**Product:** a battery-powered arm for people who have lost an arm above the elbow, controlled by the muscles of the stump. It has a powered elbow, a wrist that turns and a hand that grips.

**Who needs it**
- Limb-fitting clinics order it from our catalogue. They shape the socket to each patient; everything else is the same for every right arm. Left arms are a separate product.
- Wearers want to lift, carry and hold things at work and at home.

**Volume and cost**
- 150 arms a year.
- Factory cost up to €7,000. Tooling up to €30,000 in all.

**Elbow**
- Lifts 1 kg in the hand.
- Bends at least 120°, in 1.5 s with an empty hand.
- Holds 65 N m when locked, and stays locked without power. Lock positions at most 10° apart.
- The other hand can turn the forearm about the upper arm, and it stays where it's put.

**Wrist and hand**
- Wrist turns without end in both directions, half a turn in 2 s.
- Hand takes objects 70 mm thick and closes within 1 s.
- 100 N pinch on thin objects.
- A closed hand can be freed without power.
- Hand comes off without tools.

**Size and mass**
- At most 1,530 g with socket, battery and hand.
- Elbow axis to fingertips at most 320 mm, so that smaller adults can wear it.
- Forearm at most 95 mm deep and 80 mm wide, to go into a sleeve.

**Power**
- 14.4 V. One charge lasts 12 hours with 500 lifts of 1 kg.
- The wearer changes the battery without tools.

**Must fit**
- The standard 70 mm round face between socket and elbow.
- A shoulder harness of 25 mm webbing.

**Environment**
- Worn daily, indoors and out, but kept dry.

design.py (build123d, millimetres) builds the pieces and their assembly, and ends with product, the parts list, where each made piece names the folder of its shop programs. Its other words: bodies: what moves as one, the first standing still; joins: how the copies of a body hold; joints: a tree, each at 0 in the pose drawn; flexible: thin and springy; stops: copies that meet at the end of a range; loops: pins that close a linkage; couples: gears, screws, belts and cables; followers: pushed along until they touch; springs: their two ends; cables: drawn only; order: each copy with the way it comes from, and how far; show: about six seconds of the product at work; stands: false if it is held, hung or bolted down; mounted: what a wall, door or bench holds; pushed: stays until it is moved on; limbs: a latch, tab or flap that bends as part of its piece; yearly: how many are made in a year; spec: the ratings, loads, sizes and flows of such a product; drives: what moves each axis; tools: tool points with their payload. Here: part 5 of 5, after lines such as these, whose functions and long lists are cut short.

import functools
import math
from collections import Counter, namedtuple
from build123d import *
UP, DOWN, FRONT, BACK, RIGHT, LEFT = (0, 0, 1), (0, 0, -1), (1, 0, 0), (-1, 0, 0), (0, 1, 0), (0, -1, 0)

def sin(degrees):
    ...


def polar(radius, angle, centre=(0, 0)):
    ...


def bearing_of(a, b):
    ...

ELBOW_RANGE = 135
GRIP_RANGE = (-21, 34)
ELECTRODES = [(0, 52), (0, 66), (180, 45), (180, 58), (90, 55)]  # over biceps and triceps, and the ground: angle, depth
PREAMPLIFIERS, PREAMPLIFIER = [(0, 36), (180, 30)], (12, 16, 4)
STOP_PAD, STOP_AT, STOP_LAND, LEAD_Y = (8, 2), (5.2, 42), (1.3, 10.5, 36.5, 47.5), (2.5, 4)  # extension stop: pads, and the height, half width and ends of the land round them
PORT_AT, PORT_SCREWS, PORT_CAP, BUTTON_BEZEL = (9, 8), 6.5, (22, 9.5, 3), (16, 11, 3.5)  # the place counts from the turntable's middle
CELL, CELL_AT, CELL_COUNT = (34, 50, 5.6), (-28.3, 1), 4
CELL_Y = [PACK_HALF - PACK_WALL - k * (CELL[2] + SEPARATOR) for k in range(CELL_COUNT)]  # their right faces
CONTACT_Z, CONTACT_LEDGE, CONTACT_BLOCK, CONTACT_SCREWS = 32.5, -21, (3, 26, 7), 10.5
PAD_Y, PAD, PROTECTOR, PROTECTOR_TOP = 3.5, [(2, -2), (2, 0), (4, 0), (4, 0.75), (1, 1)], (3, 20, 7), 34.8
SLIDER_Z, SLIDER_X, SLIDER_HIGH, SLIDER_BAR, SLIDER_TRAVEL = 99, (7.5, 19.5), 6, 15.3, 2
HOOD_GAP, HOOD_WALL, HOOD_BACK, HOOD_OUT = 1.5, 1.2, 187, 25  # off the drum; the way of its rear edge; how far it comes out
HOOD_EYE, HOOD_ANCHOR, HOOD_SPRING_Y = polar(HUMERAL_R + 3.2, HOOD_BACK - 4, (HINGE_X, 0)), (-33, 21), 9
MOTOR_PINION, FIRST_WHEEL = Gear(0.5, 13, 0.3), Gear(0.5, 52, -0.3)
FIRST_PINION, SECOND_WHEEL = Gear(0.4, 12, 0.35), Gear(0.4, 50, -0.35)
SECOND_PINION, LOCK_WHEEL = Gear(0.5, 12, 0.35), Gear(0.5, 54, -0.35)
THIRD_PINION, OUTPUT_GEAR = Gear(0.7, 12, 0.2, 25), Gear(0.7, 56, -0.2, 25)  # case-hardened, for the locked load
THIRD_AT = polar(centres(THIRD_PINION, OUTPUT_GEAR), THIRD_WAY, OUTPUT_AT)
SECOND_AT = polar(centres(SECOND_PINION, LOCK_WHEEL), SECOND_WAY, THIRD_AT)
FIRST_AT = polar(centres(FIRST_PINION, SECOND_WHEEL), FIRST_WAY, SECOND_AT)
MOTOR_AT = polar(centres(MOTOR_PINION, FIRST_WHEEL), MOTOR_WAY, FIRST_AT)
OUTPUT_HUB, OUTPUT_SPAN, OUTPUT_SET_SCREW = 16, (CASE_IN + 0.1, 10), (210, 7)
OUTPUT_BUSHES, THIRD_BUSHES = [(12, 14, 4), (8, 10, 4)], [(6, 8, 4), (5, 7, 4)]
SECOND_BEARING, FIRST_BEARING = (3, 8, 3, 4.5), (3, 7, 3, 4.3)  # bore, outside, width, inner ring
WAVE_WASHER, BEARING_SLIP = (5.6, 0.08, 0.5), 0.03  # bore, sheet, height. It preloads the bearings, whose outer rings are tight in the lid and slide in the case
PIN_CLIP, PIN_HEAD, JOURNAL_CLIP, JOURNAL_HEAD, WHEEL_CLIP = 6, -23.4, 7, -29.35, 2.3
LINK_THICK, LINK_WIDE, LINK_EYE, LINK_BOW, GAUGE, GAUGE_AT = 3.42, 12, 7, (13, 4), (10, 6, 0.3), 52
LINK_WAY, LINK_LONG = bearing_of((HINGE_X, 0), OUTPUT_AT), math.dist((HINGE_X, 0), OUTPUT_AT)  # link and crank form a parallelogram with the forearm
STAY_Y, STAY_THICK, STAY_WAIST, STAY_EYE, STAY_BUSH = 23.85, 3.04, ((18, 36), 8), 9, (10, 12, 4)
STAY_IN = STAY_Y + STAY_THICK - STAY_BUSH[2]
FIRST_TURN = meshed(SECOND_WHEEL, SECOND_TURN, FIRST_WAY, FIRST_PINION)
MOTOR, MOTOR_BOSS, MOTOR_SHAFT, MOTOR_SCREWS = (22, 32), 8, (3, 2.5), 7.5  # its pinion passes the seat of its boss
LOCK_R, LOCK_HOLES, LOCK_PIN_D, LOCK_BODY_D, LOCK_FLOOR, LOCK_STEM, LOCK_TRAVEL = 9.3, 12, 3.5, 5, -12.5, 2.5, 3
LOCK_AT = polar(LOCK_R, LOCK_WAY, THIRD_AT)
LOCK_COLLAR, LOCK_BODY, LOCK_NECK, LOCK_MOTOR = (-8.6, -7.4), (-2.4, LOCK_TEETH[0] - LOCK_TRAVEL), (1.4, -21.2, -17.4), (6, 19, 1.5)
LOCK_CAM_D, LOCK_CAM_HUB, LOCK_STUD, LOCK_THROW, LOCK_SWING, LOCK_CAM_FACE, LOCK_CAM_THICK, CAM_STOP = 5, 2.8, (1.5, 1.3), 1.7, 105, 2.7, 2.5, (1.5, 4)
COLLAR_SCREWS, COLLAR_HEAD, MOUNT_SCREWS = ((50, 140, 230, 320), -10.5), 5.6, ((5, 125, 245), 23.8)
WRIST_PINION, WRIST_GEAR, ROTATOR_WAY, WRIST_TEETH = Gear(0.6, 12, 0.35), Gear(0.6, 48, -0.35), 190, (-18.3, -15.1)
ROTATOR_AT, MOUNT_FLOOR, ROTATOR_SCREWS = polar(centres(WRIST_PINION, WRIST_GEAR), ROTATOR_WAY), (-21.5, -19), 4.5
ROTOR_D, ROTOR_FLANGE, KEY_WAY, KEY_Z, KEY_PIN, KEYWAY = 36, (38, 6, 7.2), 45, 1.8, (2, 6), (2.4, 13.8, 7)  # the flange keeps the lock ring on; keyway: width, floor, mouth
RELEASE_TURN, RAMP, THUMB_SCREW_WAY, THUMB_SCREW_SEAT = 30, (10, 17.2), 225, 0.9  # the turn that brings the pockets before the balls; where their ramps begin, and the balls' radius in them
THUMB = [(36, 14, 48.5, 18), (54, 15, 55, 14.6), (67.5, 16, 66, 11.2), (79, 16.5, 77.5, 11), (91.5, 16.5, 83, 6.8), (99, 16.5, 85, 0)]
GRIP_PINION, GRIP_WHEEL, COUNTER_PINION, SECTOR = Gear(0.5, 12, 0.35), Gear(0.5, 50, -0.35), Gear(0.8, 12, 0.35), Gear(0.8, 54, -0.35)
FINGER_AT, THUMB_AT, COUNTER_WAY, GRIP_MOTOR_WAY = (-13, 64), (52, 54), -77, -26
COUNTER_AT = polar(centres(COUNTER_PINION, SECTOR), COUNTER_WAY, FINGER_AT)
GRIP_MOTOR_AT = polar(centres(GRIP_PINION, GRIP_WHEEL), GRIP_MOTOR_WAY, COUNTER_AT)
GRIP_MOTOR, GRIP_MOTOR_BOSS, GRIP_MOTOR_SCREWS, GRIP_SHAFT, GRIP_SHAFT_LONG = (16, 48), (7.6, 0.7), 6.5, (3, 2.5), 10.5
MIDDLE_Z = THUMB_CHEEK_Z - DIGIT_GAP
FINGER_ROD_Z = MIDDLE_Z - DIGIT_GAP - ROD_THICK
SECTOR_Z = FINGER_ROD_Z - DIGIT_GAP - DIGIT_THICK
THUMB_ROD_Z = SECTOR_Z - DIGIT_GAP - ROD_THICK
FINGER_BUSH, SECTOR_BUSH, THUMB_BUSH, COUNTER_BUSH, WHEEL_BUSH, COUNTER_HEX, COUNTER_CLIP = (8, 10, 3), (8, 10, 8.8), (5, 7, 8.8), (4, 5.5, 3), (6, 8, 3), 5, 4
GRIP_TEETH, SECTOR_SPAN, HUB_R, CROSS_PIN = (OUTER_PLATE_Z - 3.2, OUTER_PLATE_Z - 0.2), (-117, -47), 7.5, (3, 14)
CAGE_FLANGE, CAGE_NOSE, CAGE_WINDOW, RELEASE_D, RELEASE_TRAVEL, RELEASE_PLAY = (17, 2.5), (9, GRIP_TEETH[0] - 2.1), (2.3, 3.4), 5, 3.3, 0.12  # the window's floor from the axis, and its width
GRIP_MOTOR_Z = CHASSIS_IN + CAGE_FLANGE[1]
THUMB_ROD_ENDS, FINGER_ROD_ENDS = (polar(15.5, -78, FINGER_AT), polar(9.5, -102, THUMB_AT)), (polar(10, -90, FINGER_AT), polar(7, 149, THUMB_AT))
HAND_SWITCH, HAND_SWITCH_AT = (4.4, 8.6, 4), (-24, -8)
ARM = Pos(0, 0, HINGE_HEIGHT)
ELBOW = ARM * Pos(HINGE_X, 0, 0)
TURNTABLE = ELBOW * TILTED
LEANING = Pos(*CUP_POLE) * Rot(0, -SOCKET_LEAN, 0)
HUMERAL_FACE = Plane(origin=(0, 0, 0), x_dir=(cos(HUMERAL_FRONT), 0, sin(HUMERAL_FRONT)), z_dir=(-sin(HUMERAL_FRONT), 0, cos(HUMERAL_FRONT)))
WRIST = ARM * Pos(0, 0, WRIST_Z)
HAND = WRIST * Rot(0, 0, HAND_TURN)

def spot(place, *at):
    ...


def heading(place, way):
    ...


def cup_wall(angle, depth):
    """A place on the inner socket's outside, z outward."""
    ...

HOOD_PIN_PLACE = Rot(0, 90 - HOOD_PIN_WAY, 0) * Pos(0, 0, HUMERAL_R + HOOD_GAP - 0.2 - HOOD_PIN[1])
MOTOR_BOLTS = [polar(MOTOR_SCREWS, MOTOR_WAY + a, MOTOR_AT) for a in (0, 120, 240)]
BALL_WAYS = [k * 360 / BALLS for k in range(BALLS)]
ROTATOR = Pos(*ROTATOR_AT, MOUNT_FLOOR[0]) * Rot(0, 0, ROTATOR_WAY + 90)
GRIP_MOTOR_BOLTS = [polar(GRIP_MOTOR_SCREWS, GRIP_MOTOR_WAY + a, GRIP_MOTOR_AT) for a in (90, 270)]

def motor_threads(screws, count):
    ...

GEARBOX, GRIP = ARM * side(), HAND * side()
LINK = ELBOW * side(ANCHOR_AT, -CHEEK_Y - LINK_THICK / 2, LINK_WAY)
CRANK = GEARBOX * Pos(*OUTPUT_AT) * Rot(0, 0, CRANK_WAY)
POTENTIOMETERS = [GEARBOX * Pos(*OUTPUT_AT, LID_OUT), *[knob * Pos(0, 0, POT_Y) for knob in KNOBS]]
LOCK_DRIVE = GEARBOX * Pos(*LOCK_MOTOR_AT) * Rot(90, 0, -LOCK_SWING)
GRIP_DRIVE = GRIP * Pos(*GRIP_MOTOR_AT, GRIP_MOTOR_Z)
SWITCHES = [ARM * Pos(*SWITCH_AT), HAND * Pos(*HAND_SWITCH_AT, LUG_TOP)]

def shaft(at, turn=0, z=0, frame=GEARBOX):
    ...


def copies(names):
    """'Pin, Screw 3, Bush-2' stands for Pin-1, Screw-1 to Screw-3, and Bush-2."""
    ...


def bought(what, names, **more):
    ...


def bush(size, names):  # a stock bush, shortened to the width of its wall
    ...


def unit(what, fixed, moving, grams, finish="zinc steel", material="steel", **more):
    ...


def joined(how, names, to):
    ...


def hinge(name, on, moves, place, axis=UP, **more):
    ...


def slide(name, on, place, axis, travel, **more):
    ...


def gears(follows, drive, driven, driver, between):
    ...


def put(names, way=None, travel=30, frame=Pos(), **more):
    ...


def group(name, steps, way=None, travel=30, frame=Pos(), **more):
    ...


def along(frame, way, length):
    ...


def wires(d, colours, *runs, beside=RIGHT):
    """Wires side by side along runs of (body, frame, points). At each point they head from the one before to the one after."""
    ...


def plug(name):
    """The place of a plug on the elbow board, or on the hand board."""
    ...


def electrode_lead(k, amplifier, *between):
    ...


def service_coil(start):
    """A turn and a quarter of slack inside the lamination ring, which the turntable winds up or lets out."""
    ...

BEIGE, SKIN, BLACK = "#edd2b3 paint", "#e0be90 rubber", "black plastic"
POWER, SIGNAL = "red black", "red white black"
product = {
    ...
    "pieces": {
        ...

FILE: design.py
        **{f"{name} wave washer": {"bought": f"wave spring washer for bearing {bearing}, {seat - 0.2} x {WAVE_WASHER[0]} x {WAVE_WASHER[1]}, free height 0.9, 4 N", "material": "spring steel", "finish": "bright steel", "grams": 0.01, "flexible": True}
           for name, bearing, seat in (("First", 683, FIRST_BEARING[1]), ("Second", 693, SECOND_BEARING[1]))},
        **bought("thin section bearing 25 x 41 x 8, four-point, 2.9 kN", "Wrist bearing outer ring", material="bearing steel", finish="ground steel", grams=21.9),
        **bought("thin section bearing 25 x 41 x 8, four-point, 2.9 kN", "Wrist bearing inner ring", material="bearing steel", finish="ground steel", grams=13.6),
        **bought("shaft circlip DIN 471 12 x 1, groove 11.5 x 1.1", "Wrist circlip", material="spring steel", finish="blackened spring steel", grams=0.496),
        **bought("tolerance ring 12 x 3, slips at 0.95 N m", "Wrist clutch", material="stainless spring steel 301", finish="stainless steel", grams=0.2),
        **bought("tolerance ring 16 x 3, slips at 2 N m", "Grip clutch", material="stainless spring steel 301", finish="stainless steel", grams=0.4),
        **bush(STAY_BUSH, "Stay bush"), **bush(OUTPUT_BUSHES[0], "Crank bush"), **bush(OUTPUT_BUSHES[1], "Output bush"), **bush(THIRD_BUSHES[0], "Pinion bush"),
        **bush(THIRD_BUSHES[1], "Lock wheel bush"), **bush(FINGER_BUSH, "Finger bush"), **bush(SECTOR_BUSH, "Sector bush"), **bush(COUNTER_BUSH, "Countershaft bush"), **bush(WHEEL_BUSH, "Grip wheel bush"), **bush(THUMB_BUSH, "Thumb bush"),
        **bought("round spacer M2 x 2.5, bore 2.2, outside 4, nylon", "Board spacer", material="PA6", finish="white plastic"),
        **unit("brushed DC motor 22 mm, 14.4 V, 6560 rpm, 17 mN m, 3 A at stall", "Elbow motor", "Elbow motor shaft", 54, threads=motor_threads(MOTOR_SCREWS, len(MOTOR_BOLTS))),
        **unit("planetary gear motor 6 mm, 3 V, 220 rpm, 10 mN m", "Lock motor", "Lock motor shaft", 2.5),
        **unit("micro metal gear motor, high power, 380 to 1, 12 V, 85 rpm, 0.115 N m rated, 0.24 peak, short shaft", "Rotator", "Rotator shaft", 9.5,
               threads=[{"male": False, "d": 1.6, "pitch": 0.35, "from": [way * ROTATOR_SCREWS, 0, 0], "to": [way * ROTATOR_SCREWS, 0, -2.5]} for way in (-1, 1)]),
        **unit("planetary gear motor 16 x 48, 44 to 1, with ball bearings and backlock brake, 12 V, 300 rpm, 0.15 N m rated, 0.35 peak at 1.2 A", "Grip motor", "Grip motor shaft", 48,
               threads=motor_threads(GRIP_MOTOR_SCREWS, len(GRIP_MOTOR_BOLTS))),
        **unit("hollow-shaft potentiometer 10 k, 11 x 12 x 2.2, endless", "Potentiometer", "Potentiometer rotor", 0.4, BLACK, "PBT-GF30"),
        **unit("slide switch SPST 6 A, 12.7 x 6.6, 2 mm travel", "Power switch", "Power switch lever", 1.5, BLACK, "PA6"),
        **unit("slide switch SPST 3 A, 8.6 x 4.4, 2 mm travel", "Hand switch", "Hand switch lever", 0.4, BLACK, "PA6"),
        **bought("sealed tact switch 6 x 6, 50 mA", "Lock button", material="PA6", finish=BLACK, grams=0.5),
        **bought("slotted photo-interrupter 5.5 x 4.8 x 2.6, slot 3, beam 0.3, 5 V, 10 mA", "Lock sensor", material="PC", finish=BLACK, grams=0.1),
        **bought("lithium-ion prismatic cell 553450, 3.6 V, 1150 mAh, with welded nickel tabs", "Cell", material="aluminium", finish="aluminium", grams=22),
        **bought("4-cell protection board with 5 A fuse and thermistor", "Cell protector", material="FR4", finish="green", grams=1.2),
        **bought("silver contact rivet 4 x 1, shank 2 x 2, 10 A", "Battery pad", material="copper", finish="silver"),
        **bought("spring-loaded contact pin with solder cup, 9 A, stroke 2.3, 1.2 N", "Battery contact", material="brass", finish="gold", grams=0.2),
        **bought("micro-D socket, 15 ways", "Harness socket", material="aluminium", finish="nickel", grams=2),
        **bought("micro-D plug, 15 ways", "Harness plug", material="PA6", finish=BLACK, grams=2),
        **bought("4-pin panel socket 7 x 7", "Data port", material="PBT-GF30", finish=BLACK, grams=0.6),
        **bought("potted myoelectric preamplifier, 5 V, 1 mA", "Preamplifier", material="ABS", finish=BLACK, grams=1.5),
        **bought("foil strain gauge, full bridge, 1000 ohm", "Strain gauge", material="PET", finish="#c88a30 plastic", grams=0.1),
        **unit("4-pole coaxial wrist contact (slip ring), 3 A", "Contact post", "Contact sleeve", 4, "gold", "brass"),
    },
    "bodies": {
        "socket": copies("Outer socket"),
        "humeral": copies("Clamp band 2, Friction screw 2, Elbow flange, Flange screw 4, Harness socket, Harness plug, Harness screw 2, Humeral housing, Humeral cheek 2, Cheek dowel 4, Hinge bush 2, Anchor pin, Extension pad 2, Rear shell, "
                          "Shell screw 2, Hinge plate, Plate screw 2, Data port, Port screw 2, Port cap, Button bezel, Lock button, Contact block, Battery contact 2, Contact screw 2, Battery case, Battery lid, Cell 4, "
                          "Cell separator 3, Swell pad, Cell protector, Battery pad 2, Housing screw 4, Hood pin"),
        "forearm": copies("Forearm housing, Hood spring, Hinge leaf, Hinge pin, Hinge clip, Stay, Stay bush, Leaf screw 2, Leaf bolt 2, Case bolt 2, Cover insert, Gear case, Gear lid, Lid dowel 2, Lid screw 3, Crank bush, Output bush, Pinion bush, "
                          "Lock wheel bush, Buffer pin, Flexion buffer, Gear guard, Guard screw 2, Second bearing outer ring 2, First bearing outer ring 2, Second wave washer, First wave washer, Elbow motor, Elbow motor screw 3, Lock spring, Lock motor, Lock motor screw, "
                          "Cam stop, Lock sensor, Potentiometer 3, Elbow board, Board spacer 5, Board screw 3, Hand board, "
                          "Control carrier, Carrier screw 2, Power switch, Forearm cover, Cover screw 2, Wrist collar, Collar screw 4, Wrist bearing outer ring, Rotator mount, Mount screw 3, Rotator, Rotator screw 2, Contact post"),
        "hood": copies("Elbow hood"),
        "link": copies("Link, Strain gauge"),
        "crank": copies("Output gear, Output screw, Crank, Link clip, Stay clip, Potentiometer rotor"),
        "third shaft": copies("Third pinion, Lock wheel"),
        "second shaft": copies("Second pinion, Second wheel, Second bearing inner ring 2"),
        "first shaft": copies("First pinion, First wheel, Wheel clip, First bearing inner ring 2"),
        "elbow rotor": copies("Elbow motor shaft, Motor pinion"),
        "lock cam": copies("Lock motor shaft, Lock cam"),
        "lock pin": copies("Lock pin"),
        "power": copies("Power slider, Slider cap 2, Power switch lever"),
        "extension gain": copies("Gain knob-1, Potentiometer rotor-2"),
        "flexion gain": copies("Gain knob-2, Potentiometer rotor-3"),
        "wrist rotor": copies("Rotator shaft, Wrist pinion"),
        "hand": copies("Wrist socket, Wrist bearing inner ring, Wrist gear, Wrist clutch, Wrist circlip, Locking ball 6, Lock ring, Key pin, Thumb screw, Wrist plug, Contact sleeve, Hand base, Base screw 3, Chassis bolt 2, Cuff plate, "
                       "Hand switch, Motor plate, Outer plate, Finger bush 2, Countershaft bush, Grip wheel bush, Thumb cheek, Thumb cheek screw 2, Pinion cage, Grip motor, Grip motor screw 2, Release spring, Thumb axle, Stop pin, Hand shell"),
        "hand power": copies("Hand switch lever"),
        "grip rotor": copies("Grip motor shaft"),
        "release": copies("Grip pinion"),
        "countershaft": copies("Countershaft, Clutch hub, Grip clutch, Grip wheel, Clutch clip"),
        "sector": copies("Finger sector, Sector bush, Lever pin-1"),
        "thumb rod": copies("Thumb rod"),
        "thumb": copies("Thumb, Thumb tip, Thumb bush, Lever pin-2, Lever pin-4"),
        "finger rod": copies("Finger rod"),
        "fingers": copies("Finger shaft, Index finger, Middle finger, Ring finger, Little finger, Cross pin 2, Lever pin-3"),
    },
    "joins": [
        *joined("glue", "Lamination ring", "Outer socket"), *joined("glue", "Preamplifier 2", "Inner socket"),
        *joined("clamp", "Clamp band 2", "Elbow flange"),
        *joined("glue", "Harness socket", "Elbow flange"),
        *joined("press", "Hinge bush-1, Cheek dowel 2", "Humeral cheek-1"), *joined("press", "Hinge bush-2, Cheek dowel-3, Cheek dowel-4, Anchor pin", "Humeral cheek-2"),
        *joined("press", "Port cap", "Data port"), *joined("glue", "Button bezel", "Humeral housing"), *joined("glue", "Lock button", "Button bezel"),
        *joined("glue", "Battery lid, Cell, Cell protector, Battery pad 2", "Battery case"), *joined("glue", "Swell pad", "Battery lid"),
        *[[f"Cell separator-{k}", f"Cell-{k + next}", "glue"] for k in range(1, CELL_COUNT) for next in (0, 1)],
        *joined("solder", "Battery pad 2", "Cell protector"), *joined("snap", "Battery case", "Rear shell"), *joined("glue", "Battery contact 2", "Contact block"),
        *joined("glue", "Strain gauge", "Link"), *joined("press", "Stay bush", "Stay"), *joined("glue", "Extension pad 2, Hood pin", "Humeral housing"),
        *joined("press", "Cover insert", "Forearm housing"), *joined("press", "Socket insert 2", "Inner socket"),  # set hot, so that the nylon flows into their knurl
        *joined("press", "Crank bush, Pinion bush, Lid dowel 2, Buffer pin, Cam stop", "Gear case"), *joined("glue", "Flexion buffer", "Buffer pin"), *joined("glue", "Lock sensor", "Gear case"),
        *joined("press", "Output bush, Lock wheel bush, Second bearing outer ring-2, First bearing outer ring-2", "Gear lid"), *joined("glue", "Potentiometer", "Gear lid"),
        *joined("glue", "Motor pinion", "Elbow motor shaft"), *joined("press", "First bearing inner ring 2", "First pinion"),
        *joined("press", "Second wheel, Second bearing inner ring 2", "Second pinion"), *joined("glue", "Lock cam", "Lock motor shaft"),
        *joined("glue", "Power switch, Potentiometer-2, Potentiometer-3", "Control carrier"), *joined("snap", "Slider cap 2", "Power slider"), *joined("snap", "Gain knob-1", "Potentiometer rotor-2"), *joined("snap", "Gain knob-2", "Potentiometer rotor-3"),
        *joined("press", "Wrist bearing outer ring", "Wrist collar"), *joined("press", "Wrist bearing inner ring, Wrist clutch, Key pin", "Wrist socket"), *joined("press", "Wrist clutch", "Wrist gear"), *joined("snap", "Wrist circlip", "Wrist socket"),
        *joined("glue", "Contact post", "Rotator mount"), *joined("glue", "Wrist pinion", "Rotator shaft"),
        *joined("glue", "Contact sleeve", "Wrist plug"), *joined("glue", "Hand switch", "Cuff plate"),
        *joined("press", "Hand shell", "Cuff plate"),  # stretched over its rim
        *joined("press", "Finger bush-1, Countershaft bush, Stop pin", "Motor plate"), *joined("press", "Finger bush-2, Grip wheel bush, Thumb axle", "Outer plate"), *joined("press", "Thumb axle", "Thumb cheek"),
        *joined("press", "Cross pin 2", "Finger shaft"), *joined("glue", "Ring finger, Little finger", "Finger shaft"), *joined("press", "Lever pin-3", "Middle finger"),
        *joined("press", "Sector bush, Lever pin-1", "Finger sector"), *joined("press", "Thumb bush, Lever pin-2, Lever pin-4", "Thumb"),
        *joined("press", "Clutch hub, Grip wheel", "Grip clutch"), *joined("glue", "Thumb tip", "Thumb"),
    ],
    "joints": [
        hinge("turntable", "socket", "humeral", TURNTABLE, holds_by=copies("Clamp band, Lamination ring")),
        hinge("elbow", "humeral", "forearm", ELBOW, RIGHT, range=[0, ELBOW_RANGE]),
        hinge("hood", "forearm", "hood", ELBOW, LEFT, range=[0, HOOD_OUT]),
        hinge("link", "humeral", "link", LINK),
        hinge("crank", "forearm", "crank", CRANK),
        *[hinge(name, "forearm", name, shaft(at)) for name, at in (("third shaft", THIRD_AT), ("second shaft", SECOND_AT), ("first shaft", FIRST_AT), ("elbow rotor", MOTOR_AT))],
        hinge("lock cam", "forearm", "lock cam", LOCK_DRIVE, UP, range=[0, 2 * LOCK_SWING]),
        slide("lock pin", "forearm", shaft(LOCK_AT), UP, LOCK_TRAVEL) | {"range": [LOCK_THROW * (sin(LOCK_SWING) - 1), LOCK_TRAVEL]},
        slide("power", "forearm", SWITCHES[0], RIGHT, SLIDER_TRAVEL, holds_by=copies("Power switch lever, Power switch")),
        *[hinge(name, "forearm", name, place, holds_by=copies(f"Potentiometer rotor-{k}, Potentiometer-{k}")) for name, place, k in zip(("extension gain", "flexion gain"), POTENTIOMETERS[1:], (2, 3))],
        hinge("wrist", "forearm", "hand", WRIST),
        hinge("wrist rotor", "forearm", "wrist rotor", WRIST * ROTATOR),
        slide("hand power", "hand", SWITCHES[1], RIGHT, SLIDER_TRAVEL, holds_by=copies("Hand switch lever, Hand switch")),
        hinge("grip", "hand", "sector", shaft(FINGER_AT, 0, SECTOR_Z, GRIP), range=GRIP_RANGE),
        *[hinge(name, on, name, shaft(at, 0, z, GRIP)) for name, on, at, z in (
            ("countershaft", "hand", COUNTER_AT, SECTOR_Z), ("grip rotor", "hand", GRIP_MOTOR_AT, GRIP_MOTOR_Z), ("thumb rod", "sector", THUMB_ROD_ENDS[0], THUMB_ROD_Z), ("thumb", "hand", THUMB_AT, SECTOR_Z),
            ("fingers", "hand", FINGER_AT, MIDDLE_Z), ("finger rod", "fingers", FINGER_ROD_ENDS[0], FINGER_ROD_Z))],
        slide("release", "grip rotor", shaft(GRIP_MOTOR_AT, 0, GRIP_TEETH[1], GRIP), UP, RELEASE_TRAVEL),
    ],
    "stops": [
        {"joint": "elbow", "at": 0, "between": copies("Hinge leaf, Extension pad")},
        {"joint": "elbow", "at": ELBOW_RANGE, "between": copies("Crank, Flexion buffer")},
        *[{"joint": "lock cam", "at": end, "between": copies("Lock cam, Cam stop")} for end in (0, 2 * LOCK_SWING)],
        {"joint": "lock pin", "at": LOCK_TRAVEL, "between": copies("Lock pin, Lock wheel")},
        {"joint": "hood", "at": 0, "between": copies("Elbow hood, Forearm housing")},
        *[{"joint": "grip", "at": end, "between": copies("Finger sector, Stop pin")} for end in GRIP_RANGE],
    ],
    "loops": [
        {"between": ["link", "crank"], "at": spot(LINK, LINK_LONG, 0, 0), "axis": RIGHT},
        *[{"between": [name, "thumb"], "at": spot(GRIP, *ends[1], z), "axis": heading(HAND, RIGHT)} for name, ends, z in (("thumb rod", THUMB_ROD_ENDS, THUMB_ROD_Z), ("finger rod", FINGER_ROD_ENDS, FINGER_ROD_Z))],
    ],
    "couples": [
        gears("third shaft", "crank", THIRD_PINION, OUTPUT_GEAR, "Third pinion, Output gear"),
        gears("second shaft", "third shaft", SECOND_PINION, LOCK_WHEEL, "Second pinion, Lock wheel"),
        gears("first shaft", "second shaft", FIRST_PINION, SECOND_WHEEL, "First pinion, Second wheel"),
        gears("elbow rotor", "first shaft", MOTOR_PINION, FIRST_WHEEL, "Motor pinion, First wheel"),
        gears("wrist rotor", "wrist", WRIST_PINION, WRIST_GEAR, "Wrist pinion, Wrist gear"),
        gears("countershaft", "grip", COUNTER_PINION, SECTOR, "Countershaft, Finger sector"),
        gears("grip rotor", "countershaft", GRIP_PINION, GRIP_WHEEL, "Grip pinion, Grip wheel"),
    ],
    "limbs": [
        {"name": "shell fingers", "of": "Hand shell-1", "box": [[-40, -50, 74], [55, 50, 130]], "at": spot(GRIP, *FINGER_AT, 0), "axis": heading(HAND, RIGHT), "range": [-30, 12]},
        {"name": "shell thumb", "of": "Hand shell-1", "box": [[THUMB_AT[0], -8, 28], [110, 45, 94]], "at": spot(GRIP, *THUMB_AT, 0), "axis": heading(HAND, RIGHT), "range": [-55, 50]},
    ],
    "followers": [
        {"joint": "lock pin", "between": copies("Lock pin, Lock cam"), "toward": 1},
        {"joint": "hood", "between": copies("Elbow hood, Hood pin"), "toward": -1},
        {"joint": "shell fingers", "between": ["shell fingers", "Middle finger-1"], "pushed": True},
        {"joint": "shell thumb", "between": ["shell thumb", "Thumb tip-1"], "pushed": True},
    ],
    "springs": [
        {"copy": "Lock spring-1", "from": ["forearm", spot(GEARBOX, *LOCK_AT, LOCK_FLOOR)], "to": ["lock pin", spot(GEARBOX, *LOCK_AT, LOCK_COLLAR[0])]},
        {"copy": "Hood spring-1", **{end: [body, spot(ARM, x, HOOD_SPRING_Y, z)] for end, body, (x, z) in (("from", "hood", HOOD_EYE), ("to", "forearm", HOOD_ANCHOR))}},
        {"copy": "Release spring-1", "from": ["hand", spot(GRIP_DRIVE, 0, 0, -GRIP_MOTOR_BOSS[1])], "to": ["release", spot(GRIP, *GRIP_MOTOR_AT, GRIP_TEETH[1])]},
    ],
    "drives": [
        {"joint": "elbow", "by": copies("Elbow motor, Elbow motor shaft"), "rated": 4.3, "peak": 6.5, "speed": 112.5, "brake": True},  # the brake is the pin lock, with 22 positions; the controller sets it whenever the elbow rests, and before the pack is flat
        {"joint": "lock cam", "by": copies("Lock motor, Lock motor shaft"), "rated": 0.01, "peak": 0.02, "speed": 1300},
        {"joint": "wrist", "by": copies("Rotator, Rotator shaft"), "rated": 0.44, "peak": 0.9, "speed": 127},
        {"joint": "grip", "by": copies("Grip motor, Grip motor shaft"), "rated": 2.5, "peak": 5.9, "speed": 96, "brake": True},  # at the sector, for a pinch of over 100 N; the brake is the gear motor's backlock
    ],
    "tools": [{"on": "Hand shell-1", "at": spot(HAND, 30, 10, 80), "payload_kg": 1}],
    # Supply: 14.4 V from four cells, 3.1 A peak, through the protector's 5 A fuse, both pads and contacts, and the red and black leads to the elbow board.
    # The battery's plug has a pitch of 2 (6.5 A) and the power switch's one of 1.5 (3.5 A), so that they can't be swapped.
    # The power switch lies in the plus lead before every driver, so it stops all drives. Each board makes its own 5 V, 100 mA, and pulses the 3 V and 12 V motors down to their voltage.
    # Elbow board: elbow motor (DRV8871, limited to 1.2 A, cable "motor"; a 3 A relay that closes without current shorts it, and opens before the motor is driven), lock motor (DRV8871, pulses of 0.2 A) and the sensor that tells when the pin is home (both "lock"), angle and gain potentiometers ("angle", "extension", "flexion"),
    # strain gauge (amplifier, "gauge"), and by the ribbon "socket" both preamplifiers, the lock button and the data port. Cable "hand" gives the hand board 14.4 V, 1.6 A, and a serial line.
    # Hand board: rotator (DRV8871, 0.4 A, "rotator"); grip motor (DRV8871, 1.2 A) through the coaxial contact and the hand switch.
    "cables": [
        *electrode_lead(0, 0, (0, 47, 4)), *electrode_lead(1, 0, (5, 59, 3.6), (8, 52, 2.5), (5, 46, 3)), *electrode_lead(2, 1, (180, 40, 3.6)), *electrode_lead(3, 1, (185, 52, 3.6), (188, 45, 2.5), (185, 39, 3)),
        *electrode_lead(4, 0, (80, 54, 3), (62, 53, 1.5), (42, 51, 1.5), (22, 49, 2)),
        *wires(0.6, SIGNAL, ("socket", TURNTABLE * cup_wall(*PREAMPLIFIERS[0]), (-6, 0, 2), (-13, 0, 0.5)), ("socket", TURNTABLE, (38, 0, -38.5), (26.5, 3, -34.4), *service_coil(40)), ("humeral", TURNTABLE, (0, 3, -17)), beside=UP),
        *wires(0.6, SIGNAL, ("socket", TURNTABLE * cup_wall(*PREAMPLIFIERS[1]), (-6, 0, 2), (-13, 0, 0.5)), ("socket", TURNTABLE, (-14, 0, -51), (-19, -2, -37), *service_coil(220)), ("humeral", TURNTABLE, (0, -3, -17)), beside=FRONT),
        *wires(0.6, SIGNAL + " green", ("humeral", TURNTABLE, (PORT_AT[0], -23, PORT_AT[1]), (11.8, -16.5, 7.2), (10.5, -9, 2.2), (1, -5, -2)), beside=FRONT),

        *wires(0.6, POWER, ("humeral", TURNTABLE, (PORT_AT[0], 20.5, PORT_AT[1]), (11.3, 15.5, 7.2), (10, 9, 2.2), (1, 5, -2.2)), beside=FRONT),
        *wires(0.5, SIGNAL + " green blue yellow", ("humeral", TURNTABLE, (1.5, 0, -2.4), (9, 0, 0.5), (22, -1, 2.5)),
               ("humeral", ELBOW, (10.5, -2, -17.5), (6.5, -3, -12), (-1, -4.5, -9), (-5.5, -6, -5.5), (-7.3, -6, 0)),  # a slack loop under the hinge plate, which flexion draws round the knuckle
               ("forearm", ARM, (30.7, -6.1, 1.5), (31, -7, 10), (31, -12.5, 20), (31.4, -17, 30), (33, -17.6, 40), (31.8, -17.8, 47), (27, -21.3, 53.2), (18, -25.3, 51.5), (6, -25.5, 45), plug("socket"))),
        *[wire for way, y, colour in zip((-1, 1), LEAD_Y, POWER.split()) for wire in wires(
            1.2, colour, ("humeral", ELBOW, (-18.4, way * PAD_Y, CONTACT_Z), (-13.5, (way * PAD_Y + y) / 2, 33.3), (-8.6, y, 32), (-7, y, 26.5), (-7, y, 15), (-7, y, 0), (-6, y + 3, -9), (-4, y + 1.8, -15.5), (-4, y - 5.3, -15.5), (-6, y - 6.6, -9), (-7.2, y - 5.5, 0)),
            ("forearm", ARM, (30.8, y - 5.5, 1.5), (31, y - 5.5, 10), (31, y - 12, 22), (31.4, y - 16.6, 32), (33, y - 17, 40), (31.2, y - 17.5, 46.3 + y), (26, -18.7, 52.3 + y / 2), (20, -22, 51.5 + y), (13, -20.6, 49.5 + y), plug("battery")))],
        *[wire for y in CELL_Y for wire in wires(0.8, POWER, ("humeral", ELBOW, *[(x, (y - CELL[2] / 2) * spread, z) for x, spread, z in ((-37.5, 1, 26.1), (-36, 0.9, 29.3), (-32.5, 0.8, 30.5))]))],
        *wires(1.2, "red orange", ("forearm", ARM, (18, -2, 109.4), (18, -9, 110.3), (15.5, -19, 110), (8.5, -23, 107), (4.5, -22.8, 99), (6.5, -22.6, 92.8), (12.5, -21, 88.5), plug("switch")), beside=FRONT),
        *wires(0.8, POWER, ("forearm", ARM, (-4, 21.1, 128), (-11, 22, 123), (-20.6, 16, 114.6), (-25.7, 5, 107.5), (-25.7, -6, 101), (-20.5, -17, 98), (-12, -22.5, 95), plug("motor")), beside=UP),
        *wires(0.6, POWER, ("forearm", ARM, (-20.5, 6, 118.5), (-24, 6, 117), (-25.8, 5, 112), (-27.3, 1, 100), (-25, -9, 92), (-20.7, -19.3, 89), plug("lock"))),
        *wires(0.5, SIGNAL, ("forearm", ARM, (-21.8, 14.9, 94), (-24, 14, 93.5), (-26, 8, 91), (-26.5, 0, 88), (-25, -10, 86.5), (-20.7, -19.5, 86.5), (-17, -21, 87), plug("lock")), beside=UP),
        *wires(0.8, SIGNAL, ("forearm", ARM, plug("hand"), (1.5, -22, 97), (2, -22, 108), (9, -23, 116), (16, -20.6, 118.5), (18.6, -17.5, 119), plug("hand elbow")), beside=FRONT),
        *wires(0.5, SIGNAL, ("forearm", ARM, (12.5, -16.6, 73), (21, -16.3, 73), (24, -18.8, 72.5), (21.5, -21.3, 72), plug("angle")), beside=UP),
        *wires(0.5, SIGNAL, ("forearm", ARM, (-4, -25, 87), (-4.5, -23, 84.5), plug("extension")), beside=FRONT),
        *wires(0.5, SIGNAL, ("forearm", ARM, (-4, 24.6, 86), (-6.5, 24.4, 82), (-13, 24.8, 80), (-19.5, 21.3, 82), (-25, 14, 80), (-27, 5, 75), (-26, -8, 72), (-22.5, -20, 71), plug("flexion")), beside=UP),
        *wires(0.5, SIGNAL + " green", ("link", LINK, (GAUGE_AT + 4, 4, -0.5), (61, 6, -1.5), (63, 12, -2.6)), ("forearm", ARM, (-13, 25, 63), (-10, 26, 54), (-13, 25.5, 46), (-20, 22, 47), (-24.5, 16, 55), (-26.5, 5, 61), (-26, -8, 62), (-22.5, -20, 61.5), plug("gauge")), beside=FRONT),
        *wires(0.8, POWER, ("forearm", ARM, (-17, -6, 119.1), (-17.5, -12, 118.6), (-16, -18, 122.5), (-10.5, -21.6, 126), (-2, -22.5, 128), (9, -22.5, 133), (15.8, -20.6, 135), (18.5, -17.5, 135.7), plug("hand rotator")), beside=FRONT),
        *wires(0.8, POWER, ("forearm", ARM, plug("hand hand"), (20.3, 8.5, 136), (21.5, 11.5, 129), (23, 6.5, 123), (23.8, -2, 124), (23.8, -5, 131.5), (21.8, -2.5, 139), (16.5, 0, 142.8), (9.5, 0, 141.5), (4, 0, 141.3)), beside=FRONT),
        *wires(0.8, "red", ("hand", HAND, (-0.5, -3, 5.6), (-0.6, -2, 12), (-0.6, -2, 19), (-2.5, -2.5, 23.5), (-9, -4, 27), (-19, -5, 28), (HAND_SWITCH_AT[0], -6, 24.7))),
        *wires(0.8, "orange", ("hand", HAND, (HAND_SWITCH_AT[0], -10, 24.7), (-21, -15, 29), (-13, -24, 34), (-6, -28.5, 34), (-0.3, -29, 33.5))),
        *wires(0.8, "black", ("hand", HAND, (0.5, -3, 5.6), (0.6, -2.4, 12), (0.3, -2.7, 19), (-1.5, -4, 23.3), (-6, -10, 27), (-8, -22, 30), (-6, -28, 29.8), (-0.3, -29, 29.5))),
    ],
    "order": [
        put("Outer socket"),
        *group("inner socket", [
            put("Inner socket"), put("Socket insert-1", LEFT, 10), put("Socket insert-2", RIGHT, 10),
            *[put(f"Electrode-{k + 1}", path=[along(TURNTABLE * cup_wall(*at), DOWN, 9), along(TURNTABLE * LEANING, DOWN, 130)]) for k, at in enumerate(ELECTRODES)],
            *[put(f"Electrode nut-{k + 1}", UP, 30, TURNTABLE * cup_wall(*at)) for k, at in enumerate(ELECTRODES)],
            *[put(f"Preamplifier-{k + 1}", UP, 30, TURNTABLE * cup_wall(*at)) for k, at in enumerate(PREAMPLIFIERS)],
        ], DOWN, 140, TURNTABLE * LEANING),
        put("Socket screw-1", LEFT), put("Socket screw-2", RIGHT), put("Lamination ring", UP, 20, TURNTABLE), put("Ring screw 6", UP, 30, TURNTABLE), put("Friction liner", UP, 20, TURNTABLE),
        *group("elbow", [
            put("Humeral housing"),
            put("Extension pad 2", FRONT), put("Hood pin", UP, 10, HOOD_PIN_PLACE),
            *group("left cheek", [put("Humeral cheek-1"), put("Hinge bush-1", LEFT, 10), put("Cheek dowel 2", DOWN, 10, TURNTABLE)], BACK, 80),
            *group("right cheek", [put("Humeral cheek-2"), put("Hinge bush-2", LEFT, 10), put("Cheek dowel-3, Cheek dowel-4", DOWN, 10, TURNTABLE), *group("link", [put("Link"), put("Strain gauge", RIGHT)], UP, 60), put("Anchor pin", LEFT, 12)], BACK, 80),
            put("Elbow flange", DOWN, 20, TURNTABLE), put("Flange screw 4, Housing screw 4", DOWN, 20, TURNTABLE), put("Harness socket", DOWN, 20, TURNTABLE), put("Harness plug", DOWN, 20, TURNTABLE), put("Harness screw 2", DOWN, 20, TURNTABLE),
            *group("contacts", [put("Contact block"), put("Battery contact 2", BACK)], BACK, 50), put("Contact screw 2", BACK, 50),
            put("Data port", LEFT), put("Port screw 2", LEFT), put("Port cap", LEFT), *group("button", [put("Button bezel"), put("Lock button", LEFT)], RIGHT),
            put("Rear shell", BACK, 50), put("Shell screw 2", BACK), put("Hinge plate", UP, 30, HUMERAL_FACE.location), put("Plate screw 2", UP, 30, HUMERAL_FACE.location),
            *group("battery", [
                put("Battery case"), put("Battery pad 2", FRONT), put("Cell protector", LEFT, 40), put("Cell-1", LEFT, 40), *[put(name, LEFT, 40) for k in range(1, CELL_COUNT) for name in (f"Cell separator-{k}", f"Cell-{k + 1}")],
                *group("battery lid", [put("Battery lid"), put("Swell pad", RIGHT)], LEFT),
            ], BACK, 60),
            put("Hinge leaf", FRONT), *group("stay", [put("Stay"), put("Stay bush", RIGHT)], FRONT, 60),
            *group("forearm housing", [put("Forearm housing"), put("Cover insert", BACK), put("Elbow hood", path=[[40, 0, -12], [0, 0, -40]]), put("Hood spring", FRONT, 10)],
                   turn={"at": spot(ELBOW, 0, 0, 0), "axis": RIGHT, "angle": 25}, path=[[-4, 0, 14], [0, 0, 140]]),
            put("Hinge pin", RIGHT, 75), put("Hinge clip", FRONT), put("Leaf screw 2", FRONT),
            *group("transmission", [
                put("Gear case"), put("Crank bush, Pinion bush", LEFT), put("Second wave washer, First wave washer", LEFT), put("Lid dowel 2", LEFT),
                put("Buffer pin", RIGHT), put("Flexion buffer", RIGHT), put("Lock spring", LEFT), put("Lock pin", LEFT, 40),
                *group("lock drive", [put("Lock motor, Lock motor shaft"), put("Lock cam", DOWN)], UP), put("Lock motor screw, Lock sensor", RIGHT), put("Cam stop", BACK),
                put("Third pinion", LEFT), put("Output gear", LEFT, 40), put("Crank", RIGHT, 50), put("Output screw", (*polar(1, OUTPUT_SET_SCREW[0]), 0), 30, CRANK),
                *group("first shaft", [put("First pinion"), put("First bearing outer ring-1, First bearing inner ring-1", RIGHT)], LEFT),
                *group("second shaft", [put("Second pinion"), put("Second wheel", RIGHT), put("Second bearing outer ring-1, Second bearing inner ring-1", RIGHT)], LEFT), put("Lock wheel", LEFT),
                *group("lid", [put("Gear lid"), put("Output bush, Lock wheel bush", RIGHT), *[put(f"{name} bearing outer ring-2, {name} bearing inner ring-2", RIGHT) for name in ("Second", "First")]], LEFT),
                put("Lid screw 3", LEFT), *group("motor", [put("Elbow motor, Elbow motor shaft"), put("Motor pinion", LEFT)], RIGHT, 45), put("Elbow motor screw 3", LEFT),
                put("First wheel", LEFT), put("Wheel clip", LEFT, 10, shaft(FIRST_AT, FIRST_TURN)), put("Gear guard", LEFT), put("Guard screw 2", LEFT),
                put("Potentiometer-1, Potentiometer rotor-1", LEFT), put("Board spacer 3", LEFT), put("Elbow board", LEFT), put("Board screw 3", LEFT),
            ], path=[[0, JOURNAL_HEAD + STAY_IN - 0.1, 0], [0, 0, 80]]),  # the last move brings the crank into link and stay
            put("Link clip", FRONT, 15, CRANK), put("Stay clip", FRONT, 15, CRANK), put("Case bolt 2", BACK), put("Leaf bolt 2", FRONT), put("Board spacer-4, Board spacer-5", FRONT), put("Hand board", FRONT),
            *group("controls", [put("Control carrier"), put("Power slider", LEFT, 60), put("Power switch, Power switch lever", BACK), put("Potentiometer-2, Potentiometer rotor-2", LEFT), put("Potentiometer-3, Potentiometer rotor-3", RIGHT)], FRONT, 40),
            put("Carrier screw 2", FRONT),
            put("Forearm cover", UP, 140), put("Cover screw-1", FRONT), put("Cover screw-2", BACK), put("Gain knob-1, Slider cap-1", LEFT), put("Gain knob-2, Slider cap-2", RIGHT),
            *group("wrist", [
                put("Wrist collar"), put("Wrist bearing outer ring, Wrist bearing inner ring", DOWN),
                *group("coupling", [
                    put("Wrist socket"), *group("plug", [put("Wrist plug"), put("Contact sleeve", DOWN)], UP), *[put(f"Locking ball-{k + 1}", (*polar(1, way), 0), 20, HAND) for k, way in enumerate(BALL_WAYS)],
                    put("Lock ring", DOWN), put("Key pin", (*polar(1, KEY_WAY), 0), 20, HAND), put("Thumb screw", (*polar(1, THUMB_SCREW_WAY), 0), 20, HAND),
                ], UP),
                *group("wrist gear", [put("Wrist gear"), put("Wrist clutch", UP)], DOWN), put("Wrist circlip", DOWN),
                *group("rotator", [put("Rotator mount"), put("Rotator, Rotator shaft", DOWN), put("Rotator screw 2", UP), put("Wrist pinion", UP), put("Contact post", DOWN)], DOWN), put("Mount screw 3", DOWN),
            ], UP, 60),
            *[put(f"Collar screw-{k + 1}", (*polar(1, way), 0)) for k, way in enumerate(COLLAR_SCREWS[0])],
        ], UP, 30, TURNTABLE),
        put("Clamp band-1", LEFT, 45), put("Clamp band-2", RIGHT, 45), put("Friction screw-1", LEFT), put("Friction screw-2", RIGHT),
        put("Hand base", UP), put("Base screw 3", UP),
        *group("cuff", [put("Cuff plate"), put("Hand switch, Hand switch lever", UP)], UP),
        *group("grip", [
            put("Motor plate"), put("Finger bush-1, Countershaft bush, Thumb cheek", RIGHT, 20, HAND), put("Thumb cheek screw 2", LEFT, 20, HAND), put("Thumb axle, Stop pin", RIGHT, 25, HAND), put("Finger shaft", RIGHT, 70, HAND),
            *group("middle finger", [put("Middle finger"), put("Lever pin-3", RIGHT, 20, HAND)], RIGHT, 40, HAND), put("Finger rod", RIGHT, 40, HAND),
            *group("thumb", [put("Thumb"), put("Thumb bush, Lever pin-4", LEFT, 20, HAND), put("Lever pin-2", RIGHT, 20, HAND), put("Thumb tip", (*polar(1, bearing_of(THUMB[2][::2], THUMB[3][::2])), 0), 20, GRIP)], RIGHT, 30, HAND),
            *group("sector", [put("Finger sector"), put("Sector bush, Lever pin-1", RIGHT, 20, HAND)], RIGHT, 40, HAND), put("Thumb rod", RIGHT, 40, HAND),
            *group("outer plate", [
                put("Outer plate"), put("Finger bush-2, Grip wheel bush", LEFT, 20, HAND),
                *group("grip motor", [put("Pinion cage"), put("Grip pinion", LEFT, 20, HAND), put("Release spring", LEFT, 20, HAND), put("Grip motor, Grip motor shaft", LEFT, 20, HAND)], LEFT, 20, HAND), put("Grip motor screw 2", RIGHT, 20, HAND),
                *group("clutch", [put("Clutch hub"), put("Grip clutch", LEFT, 20, HAND), put("Grip wheel", LEFT, 20, HAND)], (*polar(-1, GRIP_MOTOR_WAY), 0), 30, GRIP), put("Countershaft", LEFT, 30, HAND), put("Clutch clip", UP, 20),
            ], RIGHT, 70, HAND),
            put("Index finger", RIGHT, 20, HAND), put("Cross pin 2", BACK, 30, HAND), put("Ring finger, Little finger", UP),
        ], UP),
        put("Chassis bolt 2", LEFT, 40, HAND), put("Hand shell", UP, 110),
    ],
    "show": [
        {"move": {"grip": GRIP_RANGE[0], "elbow": 10, "turntable": 0, "wrist": 0}, "seconds": 0.7},
        {"move": {"elbow": 70, "wrist": 80}, "seconds": 1},
        {"move": {"grip": GRIP_RANGE[1]}, "seconds": 0.9},
        {"move": {"elbow": 105, "turntable": -35}, "seconds": 1},
        {"move": {"wrist": -100}, "seconds": 1.1},
        {"move": {"elbow": 0, "turntable": 0, "wrist": 0, "grip": 0}, "seconds": 1.3},
    ],
    "stands": False,
    "mounted": ["Outer socket-1"],
    "spec": {"grams": 1530, "volts": 14.4, "loads": [{"joint": "elbow", "newton_metres": 65}]},
}
